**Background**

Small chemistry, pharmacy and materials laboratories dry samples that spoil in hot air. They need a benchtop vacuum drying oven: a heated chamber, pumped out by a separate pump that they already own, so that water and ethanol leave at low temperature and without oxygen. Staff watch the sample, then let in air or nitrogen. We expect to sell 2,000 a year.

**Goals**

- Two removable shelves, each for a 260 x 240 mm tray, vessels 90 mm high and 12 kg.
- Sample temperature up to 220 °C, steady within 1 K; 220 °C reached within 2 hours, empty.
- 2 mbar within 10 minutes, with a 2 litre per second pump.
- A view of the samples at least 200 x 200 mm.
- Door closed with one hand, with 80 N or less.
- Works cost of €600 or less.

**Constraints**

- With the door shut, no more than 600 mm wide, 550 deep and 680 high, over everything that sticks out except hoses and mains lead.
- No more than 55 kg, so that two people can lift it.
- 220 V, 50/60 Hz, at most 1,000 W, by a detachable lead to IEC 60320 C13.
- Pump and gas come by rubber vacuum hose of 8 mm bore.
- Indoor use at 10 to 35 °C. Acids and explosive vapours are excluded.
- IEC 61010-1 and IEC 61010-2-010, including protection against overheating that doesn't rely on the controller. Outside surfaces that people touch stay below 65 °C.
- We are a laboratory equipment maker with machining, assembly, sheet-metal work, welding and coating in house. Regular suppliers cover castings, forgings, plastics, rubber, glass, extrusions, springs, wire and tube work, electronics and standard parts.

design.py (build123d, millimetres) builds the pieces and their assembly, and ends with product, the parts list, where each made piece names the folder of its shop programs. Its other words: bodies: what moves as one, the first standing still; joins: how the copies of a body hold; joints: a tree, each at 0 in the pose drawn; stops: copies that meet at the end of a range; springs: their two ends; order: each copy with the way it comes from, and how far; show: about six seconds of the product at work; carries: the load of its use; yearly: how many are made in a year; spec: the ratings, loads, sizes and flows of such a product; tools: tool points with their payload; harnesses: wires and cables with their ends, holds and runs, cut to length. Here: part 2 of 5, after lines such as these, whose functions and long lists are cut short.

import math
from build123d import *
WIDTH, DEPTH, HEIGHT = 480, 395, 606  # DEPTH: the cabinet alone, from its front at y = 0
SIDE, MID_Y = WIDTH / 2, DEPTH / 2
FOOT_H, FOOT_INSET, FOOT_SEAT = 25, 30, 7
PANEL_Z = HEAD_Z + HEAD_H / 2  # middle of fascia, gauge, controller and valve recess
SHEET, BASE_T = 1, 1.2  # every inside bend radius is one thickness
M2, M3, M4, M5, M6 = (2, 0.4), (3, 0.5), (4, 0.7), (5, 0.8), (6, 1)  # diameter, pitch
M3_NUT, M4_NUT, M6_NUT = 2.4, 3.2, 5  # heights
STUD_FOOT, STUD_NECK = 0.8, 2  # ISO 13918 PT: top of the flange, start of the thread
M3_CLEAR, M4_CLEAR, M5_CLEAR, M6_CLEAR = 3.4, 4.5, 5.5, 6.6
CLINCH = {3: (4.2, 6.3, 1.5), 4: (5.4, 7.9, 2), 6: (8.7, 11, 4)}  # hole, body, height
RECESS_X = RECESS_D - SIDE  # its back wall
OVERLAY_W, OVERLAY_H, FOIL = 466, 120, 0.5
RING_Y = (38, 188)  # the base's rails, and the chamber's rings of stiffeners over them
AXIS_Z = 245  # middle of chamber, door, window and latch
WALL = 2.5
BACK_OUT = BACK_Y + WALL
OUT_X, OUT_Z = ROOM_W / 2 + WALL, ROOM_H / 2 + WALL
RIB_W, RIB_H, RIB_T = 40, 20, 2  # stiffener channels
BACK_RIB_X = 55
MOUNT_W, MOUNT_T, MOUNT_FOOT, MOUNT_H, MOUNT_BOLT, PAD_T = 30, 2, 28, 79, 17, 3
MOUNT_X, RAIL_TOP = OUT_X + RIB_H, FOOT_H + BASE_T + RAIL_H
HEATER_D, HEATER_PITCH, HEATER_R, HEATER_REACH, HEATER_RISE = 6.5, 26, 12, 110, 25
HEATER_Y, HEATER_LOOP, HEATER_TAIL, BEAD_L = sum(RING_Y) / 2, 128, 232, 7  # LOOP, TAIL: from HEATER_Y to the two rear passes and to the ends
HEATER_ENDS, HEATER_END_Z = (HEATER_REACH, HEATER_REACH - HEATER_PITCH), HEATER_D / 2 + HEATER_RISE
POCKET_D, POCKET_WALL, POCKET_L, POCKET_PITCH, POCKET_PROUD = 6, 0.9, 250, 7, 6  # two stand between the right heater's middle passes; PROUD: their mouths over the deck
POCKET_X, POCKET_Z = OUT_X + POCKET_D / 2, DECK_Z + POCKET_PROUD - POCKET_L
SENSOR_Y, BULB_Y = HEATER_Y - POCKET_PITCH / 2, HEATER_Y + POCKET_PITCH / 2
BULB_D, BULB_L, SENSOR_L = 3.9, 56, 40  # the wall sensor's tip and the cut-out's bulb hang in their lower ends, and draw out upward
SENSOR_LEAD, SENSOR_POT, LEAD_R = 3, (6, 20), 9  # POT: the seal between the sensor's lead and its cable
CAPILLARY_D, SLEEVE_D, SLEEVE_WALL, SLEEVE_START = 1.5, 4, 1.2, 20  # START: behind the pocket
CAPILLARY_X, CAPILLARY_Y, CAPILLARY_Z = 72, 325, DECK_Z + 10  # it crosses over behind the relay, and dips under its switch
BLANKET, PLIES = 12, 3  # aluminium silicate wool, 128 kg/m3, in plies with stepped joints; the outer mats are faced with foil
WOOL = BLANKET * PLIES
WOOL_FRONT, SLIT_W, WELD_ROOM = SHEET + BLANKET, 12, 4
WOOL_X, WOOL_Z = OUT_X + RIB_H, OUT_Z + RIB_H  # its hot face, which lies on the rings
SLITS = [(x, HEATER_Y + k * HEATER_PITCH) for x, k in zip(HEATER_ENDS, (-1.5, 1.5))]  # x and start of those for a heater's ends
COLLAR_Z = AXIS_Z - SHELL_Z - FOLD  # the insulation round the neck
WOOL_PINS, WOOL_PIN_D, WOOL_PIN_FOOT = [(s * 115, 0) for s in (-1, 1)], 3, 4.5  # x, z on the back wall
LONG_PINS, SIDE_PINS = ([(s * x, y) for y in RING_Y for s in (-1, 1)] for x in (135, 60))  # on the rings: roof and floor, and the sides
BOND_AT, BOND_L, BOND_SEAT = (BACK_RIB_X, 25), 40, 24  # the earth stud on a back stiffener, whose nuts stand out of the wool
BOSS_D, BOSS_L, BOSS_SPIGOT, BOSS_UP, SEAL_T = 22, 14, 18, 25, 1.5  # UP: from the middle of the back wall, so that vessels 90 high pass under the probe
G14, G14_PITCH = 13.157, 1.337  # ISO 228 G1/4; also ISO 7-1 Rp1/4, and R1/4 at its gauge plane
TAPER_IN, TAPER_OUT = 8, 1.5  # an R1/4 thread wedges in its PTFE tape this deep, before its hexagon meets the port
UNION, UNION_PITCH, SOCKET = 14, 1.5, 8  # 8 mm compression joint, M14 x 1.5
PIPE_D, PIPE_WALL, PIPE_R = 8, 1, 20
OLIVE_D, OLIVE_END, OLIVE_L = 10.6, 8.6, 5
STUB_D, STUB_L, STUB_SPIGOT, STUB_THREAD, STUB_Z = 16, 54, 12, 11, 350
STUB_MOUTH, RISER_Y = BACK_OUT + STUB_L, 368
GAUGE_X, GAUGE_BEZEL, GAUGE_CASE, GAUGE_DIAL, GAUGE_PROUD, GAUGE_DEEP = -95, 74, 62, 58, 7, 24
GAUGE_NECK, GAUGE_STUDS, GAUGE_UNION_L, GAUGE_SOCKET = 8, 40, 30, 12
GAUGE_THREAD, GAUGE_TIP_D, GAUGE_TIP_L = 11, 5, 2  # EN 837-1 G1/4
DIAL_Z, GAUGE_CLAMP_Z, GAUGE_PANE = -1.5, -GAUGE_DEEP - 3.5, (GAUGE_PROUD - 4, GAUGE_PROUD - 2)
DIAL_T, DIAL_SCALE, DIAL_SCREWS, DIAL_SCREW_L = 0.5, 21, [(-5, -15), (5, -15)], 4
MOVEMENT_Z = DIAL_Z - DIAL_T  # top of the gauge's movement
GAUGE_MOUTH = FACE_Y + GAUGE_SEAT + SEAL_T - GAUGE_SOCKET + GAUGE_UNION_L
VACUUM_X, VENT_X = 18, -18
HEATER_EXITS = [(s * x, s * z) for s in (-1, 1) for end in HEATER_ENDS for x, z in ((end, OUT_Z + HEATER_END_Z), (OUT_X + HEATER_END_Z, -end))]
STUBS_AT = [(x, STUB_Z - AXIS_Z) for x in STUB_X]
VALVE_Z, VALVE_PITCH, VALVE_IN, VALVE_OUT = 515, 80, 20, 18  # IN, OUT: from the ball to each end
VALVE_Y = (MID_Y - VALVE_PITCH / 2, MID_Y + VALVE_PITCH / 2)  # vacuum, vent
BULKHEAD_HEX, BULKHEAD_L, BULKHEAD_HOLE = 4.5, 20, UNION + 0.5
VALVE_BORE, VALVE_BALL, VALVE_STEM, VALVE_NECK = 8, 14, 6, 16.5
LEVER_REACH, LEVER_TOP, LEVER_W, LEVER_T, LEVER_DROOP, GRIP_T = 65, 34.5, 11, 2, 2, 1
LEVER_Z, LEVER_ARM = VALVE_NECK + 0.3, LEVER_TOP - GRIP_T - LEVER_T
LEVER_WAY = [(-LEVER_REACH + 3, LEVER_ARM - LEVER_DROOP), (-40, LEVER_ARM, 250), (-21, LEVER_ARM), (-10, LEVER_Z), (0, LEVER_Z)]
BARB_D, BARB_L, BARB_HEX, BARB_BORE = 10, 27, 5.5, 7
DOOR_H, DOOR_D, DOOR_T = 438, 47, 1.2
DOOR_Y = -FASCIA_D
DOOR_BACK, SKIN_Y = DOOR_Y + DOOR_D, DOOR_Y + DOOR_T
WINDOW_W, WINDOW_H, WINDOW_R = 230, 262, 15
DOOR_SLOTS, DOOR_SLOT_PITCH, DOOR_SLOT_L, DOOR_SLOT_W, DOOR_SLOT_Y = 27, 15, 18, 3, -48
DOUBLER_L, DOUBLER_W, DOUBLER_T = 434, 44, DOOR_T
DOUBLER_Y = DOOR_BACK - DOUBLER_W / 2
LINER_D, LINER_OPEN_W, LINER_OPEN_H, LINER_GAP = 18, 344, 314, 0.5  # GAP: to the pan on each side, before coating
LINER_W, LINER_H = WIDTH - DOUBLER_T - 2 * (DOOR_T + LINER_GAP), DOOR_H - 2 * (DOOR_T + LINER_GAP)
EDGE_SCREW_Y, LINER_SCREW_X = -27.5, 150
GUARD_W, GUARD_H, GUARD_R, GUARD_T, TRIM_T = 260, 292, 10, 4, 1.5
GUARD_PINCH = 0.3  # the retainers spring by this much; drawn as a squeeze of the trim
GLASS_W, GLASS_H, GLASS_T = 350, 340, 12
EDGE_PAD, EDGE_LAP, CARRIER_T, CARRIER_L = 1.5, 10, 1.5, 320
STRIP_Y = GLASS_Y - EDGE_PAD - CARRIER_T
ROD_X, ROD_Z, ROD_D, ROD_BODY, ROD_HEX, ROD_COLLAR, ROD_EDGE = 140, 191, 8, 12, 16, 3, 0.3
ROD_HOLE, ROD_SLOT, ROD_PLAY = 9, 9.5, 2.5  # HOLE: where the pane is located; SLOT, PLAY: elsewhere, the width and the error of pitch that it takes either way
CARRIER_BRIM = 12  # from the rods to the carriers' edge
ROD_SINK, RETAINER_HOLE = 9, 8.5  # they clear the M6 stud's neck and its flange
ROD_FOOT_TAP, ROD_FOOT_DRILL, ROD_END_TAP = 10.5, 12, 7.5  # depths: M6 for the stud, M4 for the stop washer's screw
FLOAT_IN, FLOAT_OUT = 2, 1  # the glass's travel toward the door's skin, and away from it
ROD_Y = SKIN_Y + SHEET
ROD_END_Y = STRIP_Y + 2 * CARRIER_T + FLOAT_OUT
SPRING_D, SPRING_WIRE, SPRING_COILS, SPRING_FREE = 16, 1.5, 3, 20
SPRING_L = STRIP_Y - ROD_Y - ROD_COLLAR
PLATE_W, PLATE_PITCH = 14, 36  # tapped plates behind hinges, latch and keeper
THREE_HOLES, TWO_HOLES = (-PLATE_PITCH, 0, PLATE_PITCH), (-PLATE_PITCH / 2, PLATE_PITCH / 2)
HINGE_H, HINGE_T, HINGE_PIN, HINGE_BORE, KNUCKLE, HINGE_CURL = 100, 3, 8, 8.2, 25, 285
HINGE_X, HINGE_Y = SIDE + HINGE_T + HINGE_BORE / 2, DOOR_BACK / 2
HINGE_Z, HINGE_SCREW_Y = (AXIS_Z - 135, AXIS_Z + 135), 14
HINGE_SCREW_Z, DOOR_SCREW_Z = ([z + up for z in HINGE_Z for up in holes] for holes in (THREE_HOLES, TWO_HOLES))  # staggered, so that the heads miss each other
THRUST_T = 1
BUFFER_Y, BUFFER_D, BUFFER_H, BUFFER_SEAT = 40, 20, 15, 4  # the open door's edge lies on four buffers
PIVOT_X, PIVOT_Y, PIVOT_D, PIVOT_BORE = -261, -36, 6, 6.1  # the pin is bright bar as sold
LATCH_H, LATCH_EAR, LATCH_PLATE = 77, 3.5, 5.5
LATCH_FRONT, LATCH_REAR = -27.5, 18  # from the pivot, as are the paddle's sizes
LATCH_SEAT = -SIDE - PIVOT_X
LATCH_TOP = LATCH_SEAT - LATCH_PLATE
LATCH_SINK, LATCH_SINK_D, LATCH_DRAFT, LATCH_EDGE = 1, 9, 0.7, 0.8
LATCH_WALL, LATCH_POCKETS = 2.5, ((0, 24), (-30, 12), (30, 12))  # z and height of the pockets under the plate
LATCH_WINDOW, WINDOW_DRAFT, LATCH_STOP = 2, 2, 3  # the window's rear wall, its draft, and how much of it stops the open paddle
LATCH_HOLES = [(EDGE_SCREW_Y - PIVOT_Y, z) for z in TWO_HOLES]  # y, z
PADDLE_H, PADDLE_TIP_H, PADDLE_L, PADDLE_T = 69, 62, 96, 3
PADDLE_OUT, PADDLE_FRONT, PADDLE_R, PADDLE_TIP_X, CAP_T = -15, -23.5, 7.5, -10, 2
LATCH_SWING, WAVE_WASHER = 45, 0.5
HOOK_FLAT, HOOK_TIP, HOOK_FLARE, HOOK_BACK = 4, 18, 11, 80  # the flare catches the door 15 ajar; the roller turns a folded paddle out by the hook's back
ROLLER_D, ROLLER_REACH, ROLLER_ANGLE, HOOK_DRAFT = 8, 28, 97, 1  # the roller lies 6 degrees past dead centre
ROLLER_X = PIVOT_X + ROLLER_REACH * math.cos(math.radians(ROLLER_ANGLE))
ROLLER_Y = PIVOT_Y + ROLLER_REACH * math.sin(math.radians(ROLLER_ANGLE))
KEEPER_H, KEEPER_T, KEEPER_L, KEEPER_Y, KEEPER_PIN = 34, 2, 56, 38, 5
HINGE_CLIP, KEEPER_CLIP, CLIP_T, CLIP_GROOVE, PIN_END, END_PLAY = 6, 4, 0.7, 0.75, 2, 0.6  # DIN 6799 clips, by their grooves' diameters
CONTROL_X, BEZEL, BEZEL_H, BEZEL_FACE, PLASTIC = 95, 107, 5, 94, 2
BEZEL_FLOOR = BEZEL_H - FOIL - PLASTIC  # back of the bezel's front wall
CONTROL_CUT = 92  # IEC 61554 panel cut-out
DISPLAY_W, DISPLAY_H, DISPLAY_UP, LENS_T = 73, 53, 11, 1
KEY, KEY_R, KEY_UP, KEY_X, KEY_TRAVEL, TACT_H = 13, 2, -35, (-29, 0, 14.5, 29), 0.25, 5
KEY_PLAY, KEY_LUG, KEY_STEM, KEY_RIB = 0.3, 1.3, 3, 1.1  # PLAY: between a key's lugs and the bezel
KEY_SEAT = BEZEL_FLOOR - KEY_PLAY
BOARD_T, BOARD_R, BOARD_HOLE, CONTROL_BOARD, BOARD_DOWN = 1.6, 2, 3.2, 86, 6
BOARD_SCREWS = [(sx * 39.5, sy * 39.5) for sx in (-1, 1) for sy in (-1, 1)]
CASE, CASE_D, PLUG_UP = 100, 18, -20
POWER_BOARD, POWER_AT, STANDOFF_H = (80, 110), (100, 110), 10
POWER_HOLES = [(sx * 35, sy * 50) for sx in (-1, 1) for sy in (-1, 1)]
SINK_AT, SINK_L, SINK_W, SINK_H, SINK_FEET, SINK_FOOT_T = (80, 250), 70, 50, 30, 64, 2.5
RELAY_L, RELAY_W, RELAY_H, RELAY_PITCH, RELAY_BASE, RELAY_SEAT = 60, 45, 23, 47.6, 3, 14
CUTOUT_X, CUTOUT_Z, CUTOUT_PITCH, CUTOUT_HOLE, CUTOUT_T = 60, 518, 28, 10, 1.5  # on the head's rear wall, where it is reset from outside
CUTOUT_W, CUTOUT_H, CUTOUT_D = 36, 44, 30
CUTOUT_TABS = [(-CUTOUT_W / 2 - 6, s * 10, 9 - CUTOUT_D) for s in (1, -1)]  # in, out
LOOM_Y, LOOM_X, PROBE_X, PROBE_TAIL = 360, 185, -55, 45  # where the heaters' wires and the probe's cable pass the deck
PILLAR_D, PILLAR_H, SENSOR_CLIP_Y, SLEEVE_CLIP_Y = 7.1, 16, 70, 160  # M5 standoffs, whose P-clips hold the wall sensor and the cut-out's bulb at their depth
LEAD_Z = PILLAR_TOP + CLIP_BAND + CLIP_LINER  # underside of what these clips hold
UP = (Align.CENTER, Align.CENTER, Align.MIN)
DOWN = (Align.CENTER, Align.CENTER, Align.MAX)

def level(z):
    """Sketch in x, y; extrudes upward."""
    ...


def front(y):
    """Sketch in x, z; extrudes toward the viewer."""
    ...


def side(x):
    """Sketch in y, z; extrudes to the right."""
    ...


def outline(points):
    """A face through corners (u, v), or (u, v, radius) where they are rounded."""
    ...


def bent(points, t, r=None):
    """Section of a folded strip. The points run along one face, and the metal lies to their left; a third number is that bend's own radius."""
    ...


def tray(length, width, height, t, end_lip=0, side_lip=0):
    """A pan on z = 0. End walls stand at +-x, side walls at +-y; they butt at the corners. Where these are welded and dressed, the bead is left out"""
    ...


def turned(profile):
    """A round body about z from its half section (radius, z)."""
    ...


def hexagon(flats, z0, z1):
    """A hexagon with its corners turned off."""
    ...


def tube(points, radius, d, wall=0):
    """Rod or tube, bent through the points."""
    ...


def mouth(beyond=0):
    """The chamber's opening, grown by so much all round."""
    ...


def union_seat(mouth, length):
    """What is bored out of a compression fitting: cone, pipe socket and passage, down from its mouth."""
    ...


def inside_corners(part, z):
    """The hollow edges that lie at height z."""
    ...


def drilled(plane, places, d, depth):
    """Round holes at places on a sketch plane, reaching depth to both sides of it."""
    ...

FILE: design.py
def wall_mat(half_width, pins, slits=(), mounts=None, pockets=False):
    """A ply on the rings. slits: for what passes over the rear one; mounts: where the notches for these begin. Origin: on its hot face, at the cabinet's front"""
    with BuildPart() as wool:
        with BuildSketch():
            with Locations((0, (WOOL_FRONT + BACK_OUT) / 2)):
                Rectangle(2 * half_width, BACK_OUT - WOOL_FRONT)
            with Locations(*pins):
                Circle(WOOL_PIN_FOOT / 2, mode=Mode.SUBTRACT)
            if pockets:  # the wool closes on them, so that no hot air rises beside them
                with Locations((POCKET_X, SENSOR_Y), (POCKET_X, BULB_Y)):
                    Circle(POCKET_D / 2, mode=Mode.SUBTRACT)
            for x, y in slits:
                with Locations((x, (y + BACK_OUT) / 2)):
                    SlotCenterToCenter(BACK_OUT - y, SLIT_W, rotation=90, mode=Mode.SUBTRACT)
            if mounts:
                with Locations(*[(s * half_width, y) for s in (-1, 1) for y in RING_Y]):
                    Rectangle(2 * (half_width - mounts), RIB_W, mode=Mode.SUBTRACT)
        extrude(amount=BLANKET)
    return wool.part


def rear_mat(between_ribs):
    """A ply on the back wall and the other mats' ends. Origin: middle of its cool face"""
    room = 2 * (WELD_ROOM if between_ribs else 0.5)
    with BuildPart() as wool:
        with BuildSketch():
            Rectangle(2 * (WOOL_X + WOOL), 2 * (WOOL_Z + WOOL))
            for places, d in ((WOOL_PINS, WOOL_PIN_FOOT), (HEATER_EXITS + [BOND_AT], SLIT_W), ([(0, BOSS_UP)], BOSS_D + room), (STUBS_AT, STUB_D + room)):
                with Locations(*places):
                    Circle(d / 2, mode=Mode.SUBTRACT)
            if between_ribs:
                with GridLocations(2 * BACK_RIB_X, 0, 2, 1):
                    Rectangle(RIB_W, 2 * OUT_Z, mode=Mode.SUBTRACT)
        extrude(amount=BLANKET)
    return wool.part


def make_inner_top_insulation():
    return wall_mat(WOOL_X + BLANKET, LONG_PINS, SLITS, pockets=True)


def make_outer_top_insulation():
    return wall_mat(WOOL_X + WOOL, LONG_PINS, pockets=True)


def make_inner_side_insulation():
    return wall_mat(WOOL_Z, SIDE_PINS, SLITS, mounts=AXIS_Z - RAIL_TOP - PAD_T - MOUNT_H)


def make_outer_side_insulation():
    return wall_mat(WOOL_Z + BLANKET, SIDE_PINS)


def make_inner_bottom_insulation():
    return wall_mat(WOOL_X + BLANKET, LONG_PINS, SLITS, mounts=MOUNT_X)


def make_outer_bottom_insulation():
    return wall_mat(WOOL_X + WOOL, LONG_PINS, mounts=MOUNT_X)


def make_inner_rear_insulation():
    return rear_mat(between_ribs=True)


def make_outer_rear_insulation():
    return rear_mat(between_ribs=False)


def make_front_insulation():
    """The right half of a collar on the chamber's neck, which shuts the heaters' room toward the cabinet's front"""
    with BuildPart() as wool:
        with BuildSketch():
            Rectangle(WOOL_X + WOOL, 2 * COLLAR_Z, align=(Align.MIN, Align.CENTER))
            add(mouth(WALL), mode=Mode.SUBTRACT)
        extrude(amount=BLANKET)
    return wool.part


# ================================================================ pipes, each from the floor of its stub's socket
def pipe_way(stub_x, *points):
    start = Vector(stub_x, STUB_MOUTH - SOCKET, STUB_Z)
    return [Vector(p) - start for p in (start, (stub_x, RISER_Y, STUB_Z), (stub_x, RISER_Y, points[0][2]), *points)]


def valve_way(stub_x, valve_y):
    return pipe_way(stub_x, (stub_x, valve_y, VALVE_Z), (RECESS_X + BULKHEAD_L - SOCKET, valve_y, VALVE_Z))


def gauge_way():
    return pipe_way(GAUGE_X, (GAUGE_X, GAUGE_MOUTH - SOCKET, PANEL_Z))


def make_vacuum_pipe():
    return tube(valve_way(VACUUM_X, VALVE_Y[0]), PIPE_R, PIPE_D, PIPE_WALL)


def make_vent_pipe():
    return tube(valve_way(VENT_X, VALVE_Y[1]), PIPE_R, PIPE_D, PIPE_WALL)


def make_gauge_pipe():
    return tube(gauge_way(), PIPE_R, PIPE_D, PIPE_WALL)


# ================================================================ door
def edge_holes(origin_y, liner_screw):
    """Holes in the door's four edges, for hinges, latch and liner"""
    y, deep = EDGE_SCREW_Y - origin_y, DOOR_T + DOUBLER_T + LINER_GAP + SHEET
    with BuildPart() as holes:
        add(drilled(side(SIDE), [(y, z - AXIS_Z) for z in DOOR_SCREW_Z], M5_CLEAR, deep))
        add(drilled(side(-SIDE), [(y, z) for z in TWO_HOLES], M5_CLEAR, deep))
        add(drilled(Plane.XY, [(s * LINER_SCREW_X, y) for s in (-1, 1)], liner_screw, DOOR_H))
    return holes.part


def make_door_pan():
    """Its corners are welded. Origin: middle of its front face."""
    with BuildPart() as door:
        add(Plane.XZ.reverse() * tray(WIDTH, DOOR_H, DOOR_D, DOOR_T))
        with BuildSketch(front(DOOR_T)):
            RectangleRounded(WINDOW_W, WINDOW_H, WINDOW_R)
        extrude(amount=DOOR_T, mode=Mode.SUBTRACT)
        with BuildSketch():  # air rises between guard and glass
            with Locations((0, DOOR_SLOT_Y - DOOR_Y)):
                with GridLocations(DOOR_SLOT_PITCH, 0, DOOR_SLOTS, 1):
                    SlotOverall(DOOR_SLOT_L, DOOR_SLOT_W, rotation=90)
        extrude(amount=DOOR_H, both=True, mode=Mode.SUBTRACT)
        with BuildSketch(side(-SIDE)):  # the paddle's nose swings in here, behind the latch base
            with Locations((PIVOT_Y - DOOR_Y - 10, 0)):
                RectangleRounded(22, PADDLE_H + 2, 1)
        extrude(amount=DOOR_T, mode=Mode.SUBTRACT)
        add(edge_holes(DOOR_Y, M4_CLEAR), mode=Mode.SUBTRACT)
    return door.part


def make_hinge_doubler():
    """Spot welded inside the door's edge, which the hinges pull and the buffers push"""
    with BuildPart() as doubler:
        with BuildSketch():
            RectangleRounded(DOUBLER_W, DOUBLER_L, 2)
        extrude(amount=DOUBLER_T)
        with Locations(*[(DOUBLER_Y - EDGE_SCREW_Y, z - AXIS_Z) for z in DOOR_SCREW_Z]):
            Hole(M5_CLEAR / 2)
    return doubler.part


def make_door_liner():
    """Closes the door's back round the gasket. Origin: middle of its rear face"""
    with BuildPart() as liner:
        add(Pos(-DOUBLER_T / 2, 0, 0) * (Plane.XZ * tray(LINER_W, LINER_H, LINER_D, SHEET)))
        with BuildSketch(Plane.XZ):
            RectangleRounded(LINER_OPEN_W, LINER_OPEN_H, 40)
        extrude(amount=SHEET, mode=Mode.SUBTRACT)
        add(edge_holes(DOOR_BACK, CLINCH[4][0]), mode=Mode.SUBTRACT)
    return liner.part


def make_guard():
    with BuildPart() as guard:
        with BuildSketch():
            RectangleRounded(GUARD_W, GUARD_H, GUARD_R)
        extrude(amount=GUARD_T)
    return guard.part


def make_guard_trim():
    with BuildPart() as trim:
        with BuildSketch():
            RectangleRounded(GUARD_W, GUARD_H, GUARD_R)
            RectangleRounded(WINDOW_W, WINDOW_H, WINDOW_R, mode=Mode.SUBTRACT)
        extrude(amount=TRIM_T)
    return trim.part


def make_guard_retainer():
    """A cranked strip that pinches the guard's upper or lower edge. Origin: on the door's skin, between two rods"""
    edge, step = GUARD_H / 2 - ROD_Z, TRIM_T + GUARD_T - GUARD_PINCH
    with BuildPart() as retainer:
        extrude(Plane.YZ * bent([(0, 12), (0, edge + 2 + step / math.tan(math.radians(30))), (step, edge + 2), (step, edge - 10)], SHEET), ROD_X + 15, both=True)
        add(drilled(Plane.XZ, [(-ROD_X, 0), (ROD_X, 0)], RETAINER_HOLE, SHEET), mode=Mode.SUBTRACT)
    return retainer.part


def make_edge_pad():
    """A silicone U on the glass's edge. Origin: middle of that edge"""
    with BuildPart() as pad:
        with BuildSketch(Plane.YZ):
            with Locations((0, (EDGE_PAD - EDGE_LAP) / 2)):
                Rectangle(GLASS_T + 2 * EDGE_PAD, EDGE_LAP + EDGE_PAD)
            with Locations((0, -EDGE_LAP / 2)):
                Rectangle(GLASS_T, EDGE_LAP, mode=Mode.SUBTRACT)
        extrude(amount=CARRIER_L / 2, both=True)
        fillet(pad.edges().filter_by(Axis.X).group_by(Axis.Z)[-1], CARRIER_T)
    return pad.part


def rod_slots():
    with BuildSketch() as slots:
        with GridLocations(2 * ROD_X, 0, 2, 1):
            SlotOverall(ROD_D + 2 * ROD_PLAY, ROD_SLOT, rotation=90)
    return slots.sketch


def make_glass_carrier():
    """A Z that forms a channel with its strip. Origin: on the strip's back, between its slots"""
    edge, step = GLASS_H / 2 - ROD_Z, GLASS_T + 2 * EDGE_PAD
    with BuildPart() as carrier:
        extrude(Plane.YZ * bent([(0, CARRIER_BRIM), (0, edge + EDGE_PAD), (step, edge + EDGE_PAD), (step, edge - EDGE_LAP)], CARRIER_T), CARRIER_L / 2, both=True)
        extrude(Plane.XZ * rod_slots(), CARRIER_T, both=True, mode=Mode.SUBTRACT)
    return carrier.part


def carrier_strip(openings):
    """Origin: between its two rods"""
    low = GLASS_H / 2 - ROD_Z - EDGE_LAP
    with BuildPart() as strip:
        with BuildSketch():
            with Locations((0, (low + CARRIER_BRIM) / 2)):
                RectangleRounded(CARRIER_L, CARRIER_BRIM - low, 2)
            add(openings, mode=Mode.SUBTRACT)
        extrude(amount=-CARRIER_T)
    return strip.part


def make_carrier_strip():
    return carrier_strip(rod_slots())


def make_locating_strip():
    """The lower one: a hole and a level slot place the pane, and leave it room to grow"""
    with BuildSketch() as openings:
        with Locations((-ROD_X, 0)):
            Circle(ROD_HOLE / 2)
        with Locations((ROD_X, 0)):
            SlotOverall(ROD_HOLE + 2, ROD_HOLE)
    return carrier_strip(openings.sketch)


def make_spring_rod():
    """Screws onto a stud on the door's skin, and seats and guides a spring. Its shoulder stops the carrier one way, and a washer screwed on its end the other"""
    shoulder, end = STRIP_Y - FLOAT_IN - ROD_Y, ROD_END_Y - ROD_Y
    stud, stud_drill, screw = M6[0] / 2, (M6[0] - M6[1]) / 2, M4[0] / 2
    with BuildPart() as rod:
        with BuildSketch():
            RegularPolygon(ROD_HEX / 2, 6, major_radius=False)
        extrude(amount=ROD_COLLAR)
        for d, top in ((ROD_BODY, shoulder), (ROD_D, end)):
            Cylinder(d / 2, top, align=UP)
            chamfer(rod.edges().group_by(Axis.Z)[-1], ROD_EDGE)
        add(turned([(0, 0), (ROD_SINK / 2, 0), (stud, ROD_SINK / 2 - stud), (stud, ROD_FOOT_TAP), (stud_drill, ROD_FOOT_TAP), (stud_drill, ROD_FOOT_DRILL),
                    (screw, end - ROD_END_TAP), (screw, end), (0, end)]), mode=Mode.SUBTRACT)
    return rod.part


def make_glass_spring():
    return ring(SPRING_D - 2 * SPRING_WIRE, SPRING_D, SPRING_L)


def hinge_leaf(reach, knuckles):
    """A leaf along +y that curls round the z axis; knuckles are (middle, height)"""
    inner, outer = HINGE_BORE / 2, HINGE_BORE / 2 + HINGE_T
    with BuildPart() as leaf:
        extrude(side(-outer) * outline([(outer + 1, -HINGE_H / 2), (reach, -HINGE_H / 2, 4), (reach, HINGE_H / 2, 4), (outer + 1, HINGE_H / 2)]), HINGE_T)
        with BuildSketch(Plane.XZ, mode=Mode.PRIVATE) as strips:
            for middle, height in knuckles:
                with Locations((-(inner + outer) / 2, middle)):
                    Rectangle(HINGE_T, height)
        extrude(strips.sketch, -outer - 1)
        revolve(strips.sketch, Axis.Z, HINGE_CURL)
    return leaf.part


def make_cabinet_leaf():
    screw = HINGE_SCREW_Y - HINGE_Y
    with BuildPart() as leaf:
        add(hinge_leaf(screw + 12, [(s * (HINGE_H - KNUCKLE) / 2, KNUCKLE) for s in (-1, 1)]))
        with BuildSketch(Plane.YZ):  # slots set the gasket's contact
            with Locations(*[(screw, z) for z in THREE_HOLES]):
                SlotCenterToCenter(3, M5_CLEAR)
        extrude(amount=-HINGE_BORE, mode=Mode.SUBTRACT)
    return leaf.part


def make_door_leaf():
    screw = HINGE_Y - EDGE_SCREW_Y
    with BuildPart() as leaf:
        add(hinge_leaf(screw + 12, [(0, HINGE_H - 2 * KNUCKLE - 2 * THRUST_T - END_PLAY)]))
        add(drilled(Plane.YZ, [(screw, z) for z in TWO_HOLES], M5_CLEAR, HINGE_BORE), mode=Mode.SUBTRACT)
    return leaf.part


def clipped_end(d, groove, z):
    """Half section of a pin's end above z, grooved for a DIN 6799 clip."""
    land = z + CLIP_GROOVE
    return [(d / 2, z), (groove / 2, z), (groove / 2, land), (d / 2, land), (d / 2, land + PIN_END - 0.5), (d / 2 - 0.5, land + PIN_END), (0, land + PIN_END)]


def make_hinge_pin():
    """Bright bar with a clip at each end. Origin: its middle"""
    with BuildPart() as pin:
        add(turned([(0, 0), (HINGE_PIN / 2, 0), *clipped_end(HINGE_PIN, HINGE_CLIP, (HINGE_H + END_PLAY) / 2)]))
        mirror(about=Plane.XY)
    return pin.part


def latch_base_pockets():
    """They core out the plate beside its two screw bosses"""
    with BuildPart() as pockets:
        with BuildSketch(side(LATCH_SEAT)):
            for z, high in LATCH_POCKETS:
                with Locations((LATCH_REAR - LATCH_WALL, z)):
                    RectangleRounded(11, high, 1.5, align=(Align.MAX, Align.CENTER))
        extrude(amount=LATCH_WALL - LATCH_PLATE, taper=4)
        fillet(pockets.edges().group_by(Axis.X)[0], 0.8)
    return pockets.part


def latch_base_casting():
    """Die cast along x: a frame on the door's edge with two ears. Origin: middle of the pivot."""
    gap, reach = LATCH_H / 2 - LATCH_EAR, LATCH_TOP - PADDLE_OUT
    lean = reach * math.tan(math.radians(LATCH_DRAFT))
    with BuildPart() as base:
        ear = [(LATCH_TOP, PADDLE_FRONT), (LATCH_TOP, LATCH_REAR - 0.5), (3, LATCH_REAR - 0.5, 18), (PADDLE_OUT + 1, 2, 18), (PADDLE_OUT + 1, PADDLE_FRONT + lean, PADDLE_R)]
        extrude(outline(ear), LATCH_H / 2, both=True)
        with BuildSketch(Plane.XZ):
            add(outline([(LATCH_TOP, gap), (LATCH_TOP, LATCH_H / 2), (PADDLE_OUT, LATCH_H / 2 - lean), (PADDLE_OUT, gap + lean)]))
            mirror(about=Plane.XZ)
        extrude(amount=LATCH_H, both=True, mode=Mode.INTERSECT)
        fillet([edge for edge in base.edges() if abs(edge.center().Z) > LATCH_H / 2 - 1 and edge.center().X < LATCH_TOP - 1], LATCH_EDGE)
        with BuildSketch(side(LATCH_TOP)):
            with Locations(((LATCH_FRONT + LATCH_REAR) / 2, 0)):
                Rectangle(LATCH_REAR - LATCH_FRONT - 0.2, LATCH_H)
        extrude(amount=LATCH_PLATE, taper=-1)
        fillet(base.edges().filter_by(Axis.Z).sort_by_distance((LATCH_TOP, LATCH_FRONT, 0))[0], 2 * LATCH_EDGE)
        with BuildSketch(side(LATCH_TOP)):  # the window that the paddle's nose swings through
            with Locations((LATCH_WINDOW, 0)):
                Rectangle(LATCH_WINDOW - PADDLE_FRONT + 0.5, 2 * gap, align=(Align.MAX, Align.CENTER))
        extrude(amount=LATCH_PLATE, taper=WINDOW_DRAFT, mode=Mode.SUBTRACT)
        with BuildSketch(side(LATCH_SEAT)):
            with Locations(*LATCH_HOLES):
                Circle(M5_CLEAR / 2)
        extrude(amount=-LATCH_PLATE, taper=-2.5, mode=Mode.SUBTRACT)
        add(latch_base_pockets(), mode=Mode.SUBTRACT)
        with Locations((0, 0, -LATCH_H / 2), (0, 0, LATCH_H / 2)):
            Cylinder(LATCH_SINK_D / 2, 2 * LATCH_SINK, mode=Mode.SUBTRACT)
    return base.part


def make_latch_base():
    with BuildPart() as base:
        add(latch_base_casting())
        Hole(PIVOT_BORE / 2)
    return base.part


def latch_paddle_casting():
    """Die cast along x: a curved blade on three ribs; the middle one is the hook. Origin: middle of the pivot."""
    seam, inside, face = PADDLE_OUT + PADDLE_R, PADDLE_OUT + PADDLE_T, ROLLER_REACH + ROLLER_D / 2
    slope, half = math.tan(math.radians(HOOK_DRAFT)), PADDLE_H / 2
    open_stop = [tuple(Vector(LATCH_TOP + deep, LATCH_WINDOW - deep * math.tan(math.radians(WINDOW_DRAFT))).rotate(Axis.Z, -LATCH_SWING))[:2] for deep in (LATCH_STOP, -1)]
    nose = [(inside - 1, PADDLE_FRONT + PADDLE_R - 2), *[(x, PADDLE_FRONT + CAP_T + (x - seam) * math.tan(math.radians(LATCH_DRAFT))) for x in (seam - 2, LATCH_TOP - 1)], *open_stop]
    hook = [(10, 0, 6), (LATCH_TOP, 10), (LATCH_TOP, 16), (inside + 2, 18, 2), (inside + 2, face + (inside + 2) * slope, 2), (HOOK_FLAT, face + HOOK_FLAT * slope, 12),
            (HOOK_TIP, face + HOOK_FLARE, 2), (HOOK_TIP, face + HOOK_FLARE + 2.5, 2), (PADDLE_TIP_X, HOOK_BACK), (inside - 1, face)]
    with BuildPart() as paddle:
        with BuildSketch():
            with BuildLine():
                for t in (0, PADDLE_T):
                    RadiusArc((seam, PADDLE_FRONT + t), (PADDLE_OUT + t, PADDLE_FRONT + PADDLE_R), PADDLE_R - t)
                    Line((PADDLE_OUT + t, PADDLE_FRONT + PADDLE_R), (PADDLE_OUT + t, 5))
                    TangentArc((PADDLE_OUT + t, 5), (PADDLE_TIP_X + t, PADDLE_L + 1), tangent=(0, 1))
                Line((seam, PADDLE_FRONT), (seam, PADDLE_FRONT + PADDLE_T))
                Line((PADDLE_TIP_X, PADDLE_L + 1), (PADDLE_TIP_X + PADDLE_T, PADDLE_L + 1))
            make_face()
        extrude(amount=half, both=True)
        with BuildSketch(Plane.YZ) as blade:  # it narrows toward a round-cornered tip
            with BuildLine():
                Polyline((20, half), (LATCH_FRONT, half), (LATCH_FRONT, -half), (20, -half))
                for s in (-1, 1):
                    TangentArc((20, s * half), (PADDLE_L, s * PADDLE_TIP_H / 2), tangent=(1, 0))
                Line((PADDLE_L, -PADDLE_TIP_H / 2), (PADDLE_L, PADDLE_TIP_H / 2))
            make_face()
            fillet(blade.vertices().group_by(Axis.X)[-1], 10)
        extrude(amount=LATCH_SEAT, both=True, mode=Mode.INTERSECT)
        rim = paddle.faces().filter_by(lambda f: abs(f.normal_at().X) < 0.01).edges()
        fillet(rim.filter_by(Axis.X, reverse=True).filter_by(lambda edge: abs(edge.center().X - seam) > 0.01), LATCH_EDGE)
        for z, thick, shape in ((0, 5, hook), *[(s * (half - 2), 4, [(6, 7, 5), (inside - 1, 7.5)]) for s in (-1, 1)]):
            with BuildPart():
                extrude(level(z) * outline(nose + shape), thick, both=True)
                taper = [(inside - 1, z - thick / 2), (20, z - thick / 2 + 0.35), (20, z + thick / 2 - 0.35), (inside - 1, z + thick / 2)]
                extrude(Plane.XZ * outline(taper), PADDLE_L, both=True, mode=Mode.INTERSECT)
        inner = paddle.edges().filter_by_position(Axis.X, inside - 1, seam - 1).filter_by_position(Axis.Y, PADDLE_FRONT, face).filter_by_position(Axis.Z, 2 - half, half - 2)
        fillet([edge for edge in inner if edge.bounding_box().size.Z < 0.1 and edge.is_interior], 1)  # the ribs' roots
    return paddle.part


def make_latch_paddle():
    with BuildPart() as paddle:
        add(latch_paddle_casting())
        Hole(PIVOT_BORE / 2)
    return paddle.part


def make_paddle_cap():
    """Closes the paddle's nose; two tabs set the seam. Origin: on its back, at the seam."""
    wide = LATCH_TOP - 1 - PADDLE_OUT - PADDLE_R
    with BuildPart() as cap:
        with BuildSketch():
            with Locations(((wide + 1) / 2, 0)):
                RectangleRounded(wide - 1, PADDLE_H, 0.5)
            with Locations((1, -22), (1, 22)):
                Rectangle(2, 2)
        extrude(amount=CAP_T)
    return cap.part


def make_latch_pin():
    """Tapped M4 at both ends."""
    end = LATCH_H / 2 - LATCH_SINK
    with BuildPart() as pin:
        Cylinder(PIVOT_D / 2, end, align=UP)
        chamfer(pin.edges().group_by(Axis.Z)[-1], 0.2)
        add(turned([(0, end), (2, end), (2, end - 9), (1.65, end - 9), (1.65, end - 11.5), (0, end - 12.5)]), mode=Mode.SUBTRACT)
        mirror(about=Plane.XY)
    return pin.part

def make_keeper():
    """A clevis on the cabinet's side, behind the paddle. Origin: on that side, between its screws"""
    x, y, root = ROLLER_X + SIDE, ROLLER_Y - KEEPER_Y, -2 * KEEPER_T - 3
    with BuildPart() as keeper:
        extrude(Plane.XZ * bent([(x - 6, -KEEPER_H / 2), (0, -KEEPER_H / 2), (0, KEEPER_H / 2), (x - 6, KEEPER_H / 2)], KEEPER_T), KEEPER_L, both=True)
        ear = [(0, -KEEPER_L / 2), (0, KEEPER_L / 2), (root - 4, KEEPER_L / 2, 2), (x - 6, y + 20, 10), (x - 6, y - 6, 6), (x + 5, y - 6, 6), (root, -KEEPER_L / 2, 2)]
        extrude(outline(ear), KEEPER_H, both=True, mode=Mode.INTERSECT)
        with Locations((x, y)):
            Hole(KEEPER_PIN / 2 + 0.1)
        with BuildSketch(Plane.YZ):  # slots set how hard the latch draws
            with GridLocations(PLATE_PITCH, 0, 2, 1):
                SlotCenterToCenter(3, M5_CLEAR)
        extrude(amount=-KEEPER_T, mode=Mode.SUBTRACT)
    return keeper.part


def make_keeper_pin():
    """Hangs from its head on z = 0"""
    head, end = 0.75 * KEEPER_PIN, clipped_end(KEEPER_PIN, KEEPER_CLIP, KEEPER_H + END_PLAY)
    return turned([(0, 2), (head - 0.5, 2), (head, 1.5), (head, 0), (KEEPER_PIN / 2, 0), *[(r, -z) for r, z in end]])


def make_keeper_roller():
    return ring(KEEPER_PIN + 0.1, ROLLER_D, KEEPER_H - 2 * KEEPER_T - END_PLAY)


# ================================================================ controller; z = 0 on the overlay, +z toward the viewer
def make_controller_bezel():
    with BuildPart() as bezel:
        with BuildSketch():
            RectangleRounded(BEZEL, BEZEL, 2)
        extrude(amount=PLASTIC, taper=2)
        with BuildSketch(level(PLASTIC)):
            RectangleRounded(BEZEL - 5, BEZEL - 5, 4)
        extrude(amount=BEZEL_H - PLASTIC, taper=20)
        fillet(bezel.edges().group_by(Axis.Z)[-1], 2)
        with BuildSketch():  # the skirt that stands in the panel's cut-out
            RectangleRounded(CONTROL_CUT - 0.4, CONTROL_CUT - 0.4, 3)
        extrude(amount=-BOARD_DOWN - 3, taper=1)
        with BuildSketch(level(-BOARD_DOWN - 3)):
            RectangleRounded(CONTROL_CUT - 2 * PLASTIC, CONTROL_CUT - 2 * PLASTIC, 1.5)
        extrude(amount=BOARD_DOWN + 3 + BEZEL_FLOOR, taper=1, mode=Mode.SUBTRACT)
        with BuildSketch():  # cores the frame out from behind
            RectangleRounded(BEZEL - 9, BEZEL - 9, 3)
            RectangleRounded(CONTROL_CUT - 0.4, CONTROL_CUT - 0.4, 3, mode=Mode.SUBTRACT)
        extrude(amount=3, mode=Mode.SUBTRACT)
        with BuildSketch(level(BEZEL_H)):
            RectangleRounded(BEZEL_FACE + 0.4, BEZEL_FACE + 0.4, 2)
        extrude(amount=-FOIL, mode=Mode.SUBTRACT)
        with BuildSketch(level(BEZEL_H - FOIL)):
            with Locations((0, DISPLAY_UP)):
                RectangleRounded(DISPLAY_W + 4.4, DISPLAY_H + 4.4, 1)
        extrude(amount=-LENS_T, mode=Mode.SUBTRACT)
        extrude(face_openings(), BEZEL_H, mode=Mode.SUBTRACT)
        with Locations(*[(x, y, BEZEL_FLOOR) for x, y in BOARD_SCREWS]):
            Cone(2.8, 3, BEZEL_FLOOR + BOARD_DOWN, align=DOWN)
            Cone(2.5 / 2, 2.3 / 2, BEZEL_FLOOR + BOARD_DOWN, align=DOWN, mode=Mode.SUBTRACT)
        for z, radius in ((PLASTIC, 0.5), (BEZEL_FLOOR, 0.5), (3, 0.8), (BEZEL_H - FOIL - LENS_T, 0.2), (BEZEL_H - FOIL, 0.2)):
            fillet(inside_corners(bezel.part, z), radius)
    return bezel.part


def face_openings():
    with BuildSketch() as openings:
        with Locations((0, DISPLAY_UP)):
            RectangleRounded(DISPLAY_W, DISPLAY_H, 1)
        with Locations(*[(x, KEY_UP) for x in KEY_X]):
            RectangleRounded(KEY + 0.3, KEY + 0.3, KEY_R)
    return openings.sketch


def make_controller_foil():
    with BuildPart() as foil:
        with BuildSketch():
            RectangleRounded(BEZEL_FACE, BEZEL_FACE, 2)
            add(face_openings(), mode=Mode.SUBTRACT)
        extrude(amount=FOIL)
    return foil.part


def make_display_window():
    with BuildPart() as window:
        with BuildSketch():
            RectangleRounded(DISPLAY_W + 4, DISPLAY_H + 4, 1)
        extrude(amount=LENS_T)
    return window.part


def make_key():
    """A cap with two lugs behind the bezel and a ribbed stem on its switch. Origin: on top of the lugs."""
    roof = PLASTIC + KEY_PLAY
    with BuildPart() as key:
        with BuildSketch():
            RectangleRounded(KEY, KEY, KEY_R)
        extrude(amount=roof + FOIL + 1, taper=1)
        fillet(key.edges().group_by(Axis.Z)[-1], 0.6)
        with BuildSketch():
            RectangleRounded(KEY + 0.8, KEY + 3, 1)
        extrude(amount=-KEY_LUG)
        with BuildSketch(level(-KEY_LUG)):
            RectangleRounded(KEY - 3, KEY - 3, 1)
        extrude(amount=KEY_LUG + roof, taper=2, mode=Mode.SUBTRACT)
        for angle in (0, 90):
            with BuildSketch(level(roof)):
                Rectangle(KEY_STEM, KEY_RIB, angle)
            extrude(amount=TACT_H - BOARD_DOWN - KEY_SEAT - roof, taper=0.7)
        for z, radius in ((roof, 0.4), (0, 0.15)):
            fillet(inside_corners(key.part, z), radius)
    return key.part


def make_control_board():
    """Displays and keys on its face; converter, processor and plugs behind"""
    with BuildPart() as board:
        with BuildSketch():
            RectangleRounded(CONTROL_BOARD, CONTROL_BOARD, BOARD_R)
            with Locations(*BOARD_SCREWS):
                Circle(BOARD_HOLE / 2, mode=Mode.SUBTRACT)
        extrude(amount=BOARD_T)
    return board.part


def make_controller_case():
    """Its rim clamps the fascia against the bezel, its wells clamp the board. Origin: middle of the rim"""
    board = FOIL + SHEET - BOARD_DOWN - BOARD_T
    with BuildPart() as case:
        with BuildSketch():
            RectangleRounded(CASE, CASE, 5)
        extrude(amount=-CASE_D, taper=1.5)
        with BuildSketch():
            RectangleRounded(CASE - 2 * PLASTIC, CASE - 2 * PLASTIC, 3)
        extrude(amount=PLASTIC - CASE_D, taper=1.5, mode=Mode.SUBTRACT)
        with Locations(*[(x, y, -CASE_D) for x, y in BOARD_SCREWS]):
            Cone(4.9, 4.4, CASE_D + board, align=UP)
            fillet(inside_corners(case.part, PLASTIC - CASE_D), PLASTIC / 2)
            Cone(3.6, 3.3, CASE_D + board - PLASTIC, align=UP, mode=Mode.SUBTRACT)
            fillet(inside_corners(case.part, board - PLASTIC), 0.5)
            Hole(BOARD_HOLE / 2)
        with BuildSketch(level(-CASE_D)):
            with Locations((0, PLUG_UP)):  # the plugs go in here
                RectangleRounded(56, 22, 3)
            with Locations((0, 22)):
                with GridLocations(8, 0, 8, 1):
                    SlotOverall(24, 3, rotation=90)
        extrude(amount=PLASTIC, mode=Mode.SUBTRACT)
    return case.part


def make_power_board():
    """5 V supply, safety relay and the drivers of both relays"""
    with BuildPart() as board:
        with BuildSketch():
            RectangleRounded(*POWER_BOARD, BOARD_R)
            with Locations(*POWER_HOLES):
                Circle(BOARD_HOLE / 2, mode=Mode.SUBTRACT)
        extrude(amount=BOARD_T)
    return board.part


def make_heat_sink():
    """A length of finned profile under the solid-state relay"""
    with BuildPart() as sink:
        with BuildSketch(Plane.XZ):
            with Locations((0, SINK_H - 2.5)):
                Rectangle(SINK_W, 5)
            with Locations((SINK_W / 2 - 1, SINK_H / 2)):
                Rectangle(2, SINK_H)
            with Locations((SINK_FEET / 2 - 1, SINK_FOOT_T / 2)):
                Rectangle(SINK_FEET - SINK_W, SINK_FOOT_T)
            with Locations((6, SINK_H / 2 + 1.5), (15, SINK_H / 2 + 1.5)):
                Rectangle(1.6, SINK_H - 3)
            mirror(about=Plane.YZ)
        extrude(amount=SINK_L / 2, both=True)
        with GridLocations(SINK_FEET, 0, 2, 1):
            Hole(M4_CLEAR / 2)
        with GridLocations(0, RELAY_PITCH, 1, 2):
            Hole(4 / 2)
    return sink.part


# ================================================================ bought units
def ring(bore, outside, thick):
    with BuildPart() as body:
        Cylinder(outside / 2, thick, align=UP)
        Hole(bore / 2)
    return body.part


def make_foot():
    """Its moulded-in washer is left out"""
    return turned([(3.2, 0), (19, 0), (15, -FOOT_H, 1), (6.5, -FOOT_H), (6.5, -FOOT_SEAT), (3.2, -FOOT_SEAT)])


def make_door_buffer():
    return turned([(M4_CLEAR / 2, 0), (BUFFER_D / 2, 0), (BUFFER_D / 2 - 1.5, BUFFER_H, 1), (4.5, BUFFER_H), (4.5, BUFFER_SEAT), (M4_CLEAR / 2, BUFFER_SEAT)])


def make_door_glass():
    with BuildPart() as glass:
        with BuildSketch():
            RectangleRounded(GLASS_W, GLASS_H, 8)
        extrude(amount=-GLASS_T)
        chamfer(glass.edges().filter_by(Plane.XY), 1)
    return glass.part


def make_heater():
    """Six passes on the wall at z = 0: four between the stiffeners, two behind the rear one. The cold ends run to the back"""
    z, top, p = HEATER_D / 2, HEATER_END_Z, HEATER_PITCH
    first, last = HEATER_ENDS
    turn, far = last - HEATER_R, -HEATER_REACH
    middle = [(first, -1.5 * p), (far, -1.5 * p), (far, -p / 2), (turn, -p / 2), (turn, p / 2), (far, p / 2), (far, 1.5 * p), (last, 1.5 * p)]
    loop = [(last, HEATER_LOOP - p / 2), (far, HEATER_LOOP - p / 2), (far, HEATER_LOOP + p / 2), (last, HEATER_LOOP + p / 2)]
    passes = [point for bay in (middle, loop) for point in ((*bay[0], top), *[(*q, z) for q in bay], (*bay[-1], top))]
    return tube([(first, HEATER_TAIL, top), *passes, (last, HEATER_TAIL, top)], HEATER_R, HEATER_D)


def make_insulation_pin():
    """Welded on a stiffener or the back wall; a clip on it holds the wool"""
    return turned([(0, 0), (WOOL_PIN_FOOT / 2, 0), (WOOL_PIN_FOOT / 2, STUD_FOOT), (WOOL_PIN_D / 2, STUD_FOOT), (WOOL_PIN_D / 2, WOOL + 2), (0, WOOL + 4)])


def make_heater_bead():
    return turned([(0, 0), (4.5, 0), (4.5, BEAD_L, 1), (0, BEAD_L)])


def make_heater_terminal():
    """An M4 stud with the nut that a ring terminal lies on"""
    with BuildPart() as terminal:
        Cylinder(2, 12, align=UP)
        add(hexagon(7, 0, M4_NUT))
    return terminal.part


def make_probe():
    """Pt100 in a 6 mm sheath; ISO 228 G1/4"""
    with BuildPart() as probe:
        add(turned([(0, -100), (3, -100, 2), (3, -12), (G14 / 2, -12), (G14 / 2, 0), (3.7, 0), (3.7, PROBE_TAIL), (0, PROBE_TAIL)]))
        add(hexagon(17, 0, 6.8))
    return probe.part


def sensor_way():
    """From the wall sensor's tip to its cable."""
    z = LEAD_Z + SENSOR_POT[0] / 2 - POCKET_Z
    return [(0, 0, 0), (0, 0, z), (0, SENSOR_CLIP_Y - SENSOR_POT[1] / 2 - SENSOR_Y, z)]


def make_wall_sensor():
    """Pt100 on a mineral-insulated lead, whose seal lies over the deck. Origin: its tip"""
    with BuildPart() as sensor:
        add(tube(sensor_way(), LEAD_R, SENSOR_LEAD))
        Cylinder(BULB_D / 2, SENSOR_L, align=UP)
        with BuildSketch(Plane(sensor_way()[-1], z_dir=(0, 1, 0))):
            Circle(SENSOR_POT[0] / 2)
        extrude(amount=SENSOR_POT[1])
    return sensor.part


def capillary_way():
    """From the tip of the cut-out's bulb to its switch."""
    start, z = Vector(POCKET_X, BULB_Y, POCKET_Z), LEAD_Z + SLEEVE_D / 2
    return [Vector(p) - start for p in (start, (POCKET_X, BULB_Y, z), (POCKET_X, CAPILLARY_Y, z), (CAPILLARY_X, CAPILLARY_Y, CAPILLARY_Z),
                                        (CAPILLARY_X, RISER_Y, CAPILLARY_Z), (CAPILLARY_X, RISER_Y, CUTOUT_Z - CUTOUT_H / 2))]


def make_cutout_bulb():
    """With its capillary. Origin: its tip"""
    with BuildPart() as bulb:
        add(tube(capillary_way(), LEAD_R, CAPILLARY_D))
        Cylinder(BULB_D / 2, BULB_L, align=UP)
    return bulb.part


def make_capillary_sleeve():
    """Insulates the capillary among the mains wires. Origin: the bulb's tip"""
    _, bend, *rest = capillary_way()
    return tube([bend + (0, SLEEVE_START, 0), *rest], LEAD_R, SLEEVE_D, SLEEVE_WALL)


def make_cutout_plate():
    """Origin: on the back of the panel"""
    with BuildPart() as plate:
        with BuildSketch():
            RectangleRounded(24, CUTOUT_H, 2)
        extrude(amount=-CUTOUT_T)
        Hole(CUTOUT_HOLE / 2 - 1)
        with GridLocations(0, CUTOUT_PITCH, 1, 2):
            Hole(M4[0] / 2)
    return plate.part


def make_cutout():
    """The switch, with its capped reset button and two tabs. Origin: on the back of the panel"""
    with BuildPart() as cutout:
        with BuildSketch(level(-CUTOUT_T)):
            RectangleRounded(CUTOUT_W, CUTOUT_H, 3)
        extrude(amount=CUTOUT_T - CUTOUT_D)
        add(drilled(level(-CUTOUT_T), [(0, s * CUTOUT_PITCH / 2) for s in (-1, 1)], M4_CLEAR, 5), mode=Mode.SUBTRACT)
        with Locations((0, 0, -CUTOUT_T)):
            Cylinder(CUTOUT_HOLE / 2 - 1, 12, align=UP)
        fillet(cutout.edges().group_by(Axis.Z)[-1], 1)
        with Locations(*CUTOUT_TABS):
            Box(8, 6.3, 0.8)
            with Locations((5, 0, 0)):
                Box(2, 11, 6)
    return cutout.part


def make_valve_body():
    """The passage lies along x, the ball at the origin; both ports are ISO 7-1 Rp1/4."""
    with BuildPart() as body:
        add(Plane.YZ * turned([(0, -9), (9, -9), (10.5, -6, 2), (10.5, 4), (11.5, 5), (11.5, 12), (9, 13), (0, 13)]))
        add(Plane.YZ * hexagon(18, -VALVE_OUT, -8))
        add(Plane.YZ * hexagon(19, 12, VALVE_IN))
        add(turned([(0, 0), (7, 0), (7, 8), (5.5, 11.5, 4), (5.5, VALVE_NECK), (0, VALVE_NECK)]))
        with BuildSketch(Plane.XZ):  # the raised panel on each flank
            with Locations((-1, 0)):
                RectangleRounded(9, 8, 1)
        extrude(amount=11, both=True)
        with Locations((9.3, 0, 0)):  # the post that stops the lever
            Cylinder(2, VALVE_NECK + 6.5, align=UP)
        add(Plane.YZ * turned([(0, -VALVE_OUT), (G14 / 2, -VALVE_OUT), (G14 / 2, 9 - VALVE_OUT), (VALVE_BORE / 2, 9 - VALVE_OUT), (VALVE_BORE / 2, VALVE_IN - 9),
                               (G14 / 2, VALVE_IN - 9), (G14 / 2, VALVE_IN), (0, VALVE_IN)]), mode=Mode.SUBTRACT)
        Sphere(VALVE_BALL / 2 + 0.05, mode=Mode.SUBTRACT)
        Cylinder(VALVE_STEM / 2 + 0.05, VALVE_NECK, align=UP, mode=Mode.SUBTRACT)
    return body.part


def make_valve_lever(hand):
    """Ball, stem, cranked lever and nut. hand 1 shuts anticlockwise, -1 clockwise."""
    with BuildPart() as lever:
        Sphere(VALVE_BALL / 2)
        Cylinder(VALVE_STEM / 2, LEVER_Z + 11, align=UP)
        Cylinder(VALVE_BORE / 2, 2 * VALVE_BALL, rotation=(0, 90, 0), mode=Mode.SUBTRACT)
        extrude(Plane.XZ * bent(LEVER_WAY, LEVER_T), LEVER_W / 2, both=True)
        fillet(lever.faces().sort_by(Axis.X)[0].edges().filter_by(Axis.Y, reverse=True), 4)
        with BuildSketch(level(LEVER_Z)):
            Circle(7)
            with Locations((7.5, hand * 3.5)):  # tabs that meet the post, open and shut
                Rectangle(7, 3)
            with Locations((-3.5, -hand * 7.5)):
                Rectangle(3, 7)
        extrude(amount=LEVER_T)
        add(hexagon(10, LEVER_Z + LEVER_T, LEVER_Z + 9))
        add(turned([(0, LEVER_Z + 9), (4.7, LEVER_Z + 9), (4.7, LEVER_Z + 12, 2), (0, LEVER_Z + 12)]))
    return lever.part


def make_lever_grip():
    """The dipped sleeve on a valve's lever."""
    tip, bow, knee, root, _ = LEVER_WAY
    with BuildPart() as grip:
        way = [(-LEVER_REACH, tip[1] - GRIP_T - 0.3), (bow[0], bow[1] - GRIP_T, bow[2]), (knee[0] - 0.5, knee[1] - GRIP_T), (root[0] - 2.5, LEVER_Z + 1.7)]
        extrude(Plane.XZ * bent(way, LEVER_T + 2 * GRIP_T, GRIP_T), LEVER_W / 2 + GRIP_T, both=True)
        fillet(grip.faces().sort_by(Axis.X)[0].edges().filter_by(Axis.Y, reverse=True), 6)
        fillet(grip.faces().filter_by(Axis.Y).edges().filter_by(lambda edge: edge.length > 8), 1.6)
        add(make_valve_lever(1), mode=Mode.SUBTRACT)
    return grip.part


def make_hose_barb():
    """A 10 mm nozzle, for rubber vacuum hose of 8 bore; ISO 7-1 R1/4. Origin: under the hexagon."""
    tip, r, end = BARB_HEX + BARB_L, BARB_D / 2, -TAPER_OUT - TAPER_IN
    barbs = [p for k in (4, 3, 2, 1) for p in ((r - 0.5, tip - 4.5 * k), (r, tip - 4.5 * k))]
    with BuildPart() as barb:
        add(turned([(0, end), (G14 / 2, end), (G14 / 2, 0), (r - 0.5, 0), *barbs, (r - 0.5, tip), (0, tip)]))
        add(hexagon(14, 0, BARB_HEX))
        Hole(BARB_BORE / 2)
    return barb.part


def make_thread_tape():
    """What stands out of the port; the turns inside the thread are left out"""
    return ring(G14, G14 + 2, TAPER_OUT)


def make_bulkhead_union():
    """ISO 7-1 R1/4 toward the valve. Origin: the face of its hexagon that lies on the recess wall"""
    end = -BULKHEAD_HEX - TAPER_OUT - TAPER_IN
    with BuildPart() as union:
        add(turned([(0, end), (G14 / 2, end), (G14 / 2, 0), (UNION / 2, 0), (UNION / 2, BULKHEAD_L - 1), (UNION / 2 - 1, BULKHEAD_L), (0, BULKHEAD_L)]))
        add(hexagon(19, -BULKHEAD_HEX, 0))
        add(union_seat(BULKHEAD_L, BULKHEAD_L - end), mode=Mode.SUBTRACT)
    return union.part


def make_gauge_union():
    """From the gauge's ISO 228 G1/4 stem to its pipe"""
    with BuildPart() as union:
        Cylinder(UNION / 2, GAUGE_UNION_L, align=UP)
        chamfer(union.edges().group_by(Axis.Z)[-1], 1)
        add(hexagon(17, 0, 18))
        add(union_seat(GAUGE_UNION_L, GAUGE_UNION_L), mode=Mode.SUBTRACT)
        Cylinder(G14 / 2, GAUGE_SOCKET, align=UP, mode=Mode.SUBTRACT)
    return union.part


def make_union_nut():
    """Origin: the mouth of the fitting that it is screwed on"""
    with BuildPart() as nut:
        add(hexagon(17, -8, 6))
        add(turned([(0, -8), (UNION / 2, -8), (UNION / 2, 1), (OLIVE_D / 2 - 0.4, 1), (OLIVE_END / 2, OLIVE_L / 2), (OLIVE_END / 2, 6), (0, 6)]), mode=Mode.SUBTRACT)
    return nut.part


def make_olive():
    return turned([(PIPE_D / 2, -OLIVE_L / 2), (OLIVE_END / 2, -OLIVE_L / 2), (OLIVE_D / 2, 0), (OLIVE_END / 2, OLIVE_L / 2), (PIPE_D / 2, OLIVE_L / 2)])


def make_gauge_case():
    """Origin: the back of the bezel, on the overlay."""
    r, (back, face) = GAUGE_DIAL / 2, GAUGE_PANE
    with BuildPart() as case:
        add(turned([(0, -GAUGE_DEEP), (GAUGE_CASE / 2, -GAUGE_DEEP, 2), (GAUGE_CASE / 2, 0), (GAUGE_BEZEL / 2, 0), (GAUGE_BEZEL / 2, 2, 1), (GAUGE_BEZEL / 2 - 2, 2.5),
                    (GAUGE_BEZEL / 2 - 2.5, GAUGE_PROUD, 2.5), (r + 2, GAUGE_PROUD, 2), (r, face), (r + 1, face), (r + 1, back), (r, back),
                    (r, MOVEMENT_Z), (1.55, MOVEMENT_Z), (1.55, MOVEMENT_Z - 3.1), (0, MOVEMENT_Z - 3.1)]))
        with Locations(*[(x, y, MOVEMENT_Z) for x, y in DIAL_SCREWS]):
            Hole(M2[0] / 2, DIAL_SCREW_L + 1)
        with Locations((-GAUGE_STUDS / 2, 0, -GAUGE_DEEP), (GAUGE_STUDS / 2, 0, -GAUGE_DEEP)):
            Cylinder(2, 12, align=DOWN)
    return case.part


def make_gauge_stem():
    with BuildPart() as stem:
        with Locations((0, 0, -GAUGE_DEEP)):
            Box(14, 14, GAUGE_NECK, align=DOWN)
            Cylinder(G14 / 2, GAUGE_NECK + GAUGE_THREAD, align=DOWN)
            Cylinder(GAUGE_TIP_D / 2, GAUGE_NECK + GAUGE_THREAD + GAUGE_TIP_L, align=DOWN)
        Hole(1.5, 2 * GAUGE_CASE)
    return stem.part


def make_gauge_dial():
    with BuildPart() as dial:
        with Locations((0, 0, DIAL_Z)):
            Cylinder(GAUGE_DIAL / 2, DIAL_T, align=DOWN)
        Hole(0.8)
        with BuildSketch(level(DIAL_Z)):  # 0 to -0.1 MPa over 270 degrees
            with PolarLocations(DIAL_SCALE, 51, -45, 270, endpoint=True):
                Rectangle(2, 0.3)
            with PolarLocations(DIAL_SCALE, 11, -45, 270, endpoint=True):
                Rectangle(4.5, 0.7)
        extrude(amount=-DIAL_T, mode=Mode.SUBTRACT)
        with BuildSketch(level(DIAL_Z)):  # the arc between the inner and the outer scale
            with BuildLine():
                CenterArc((0, 0), DIAL_SCALE, -45, 270)
            trace(line_width=0.3)
        extrude(amount=-DIAL_T / 2, mode=Mode.SUBTRACT)
        with Locations(*DIAL_SCREWS):
            Hole(2.2 / 2)
    return dial.part
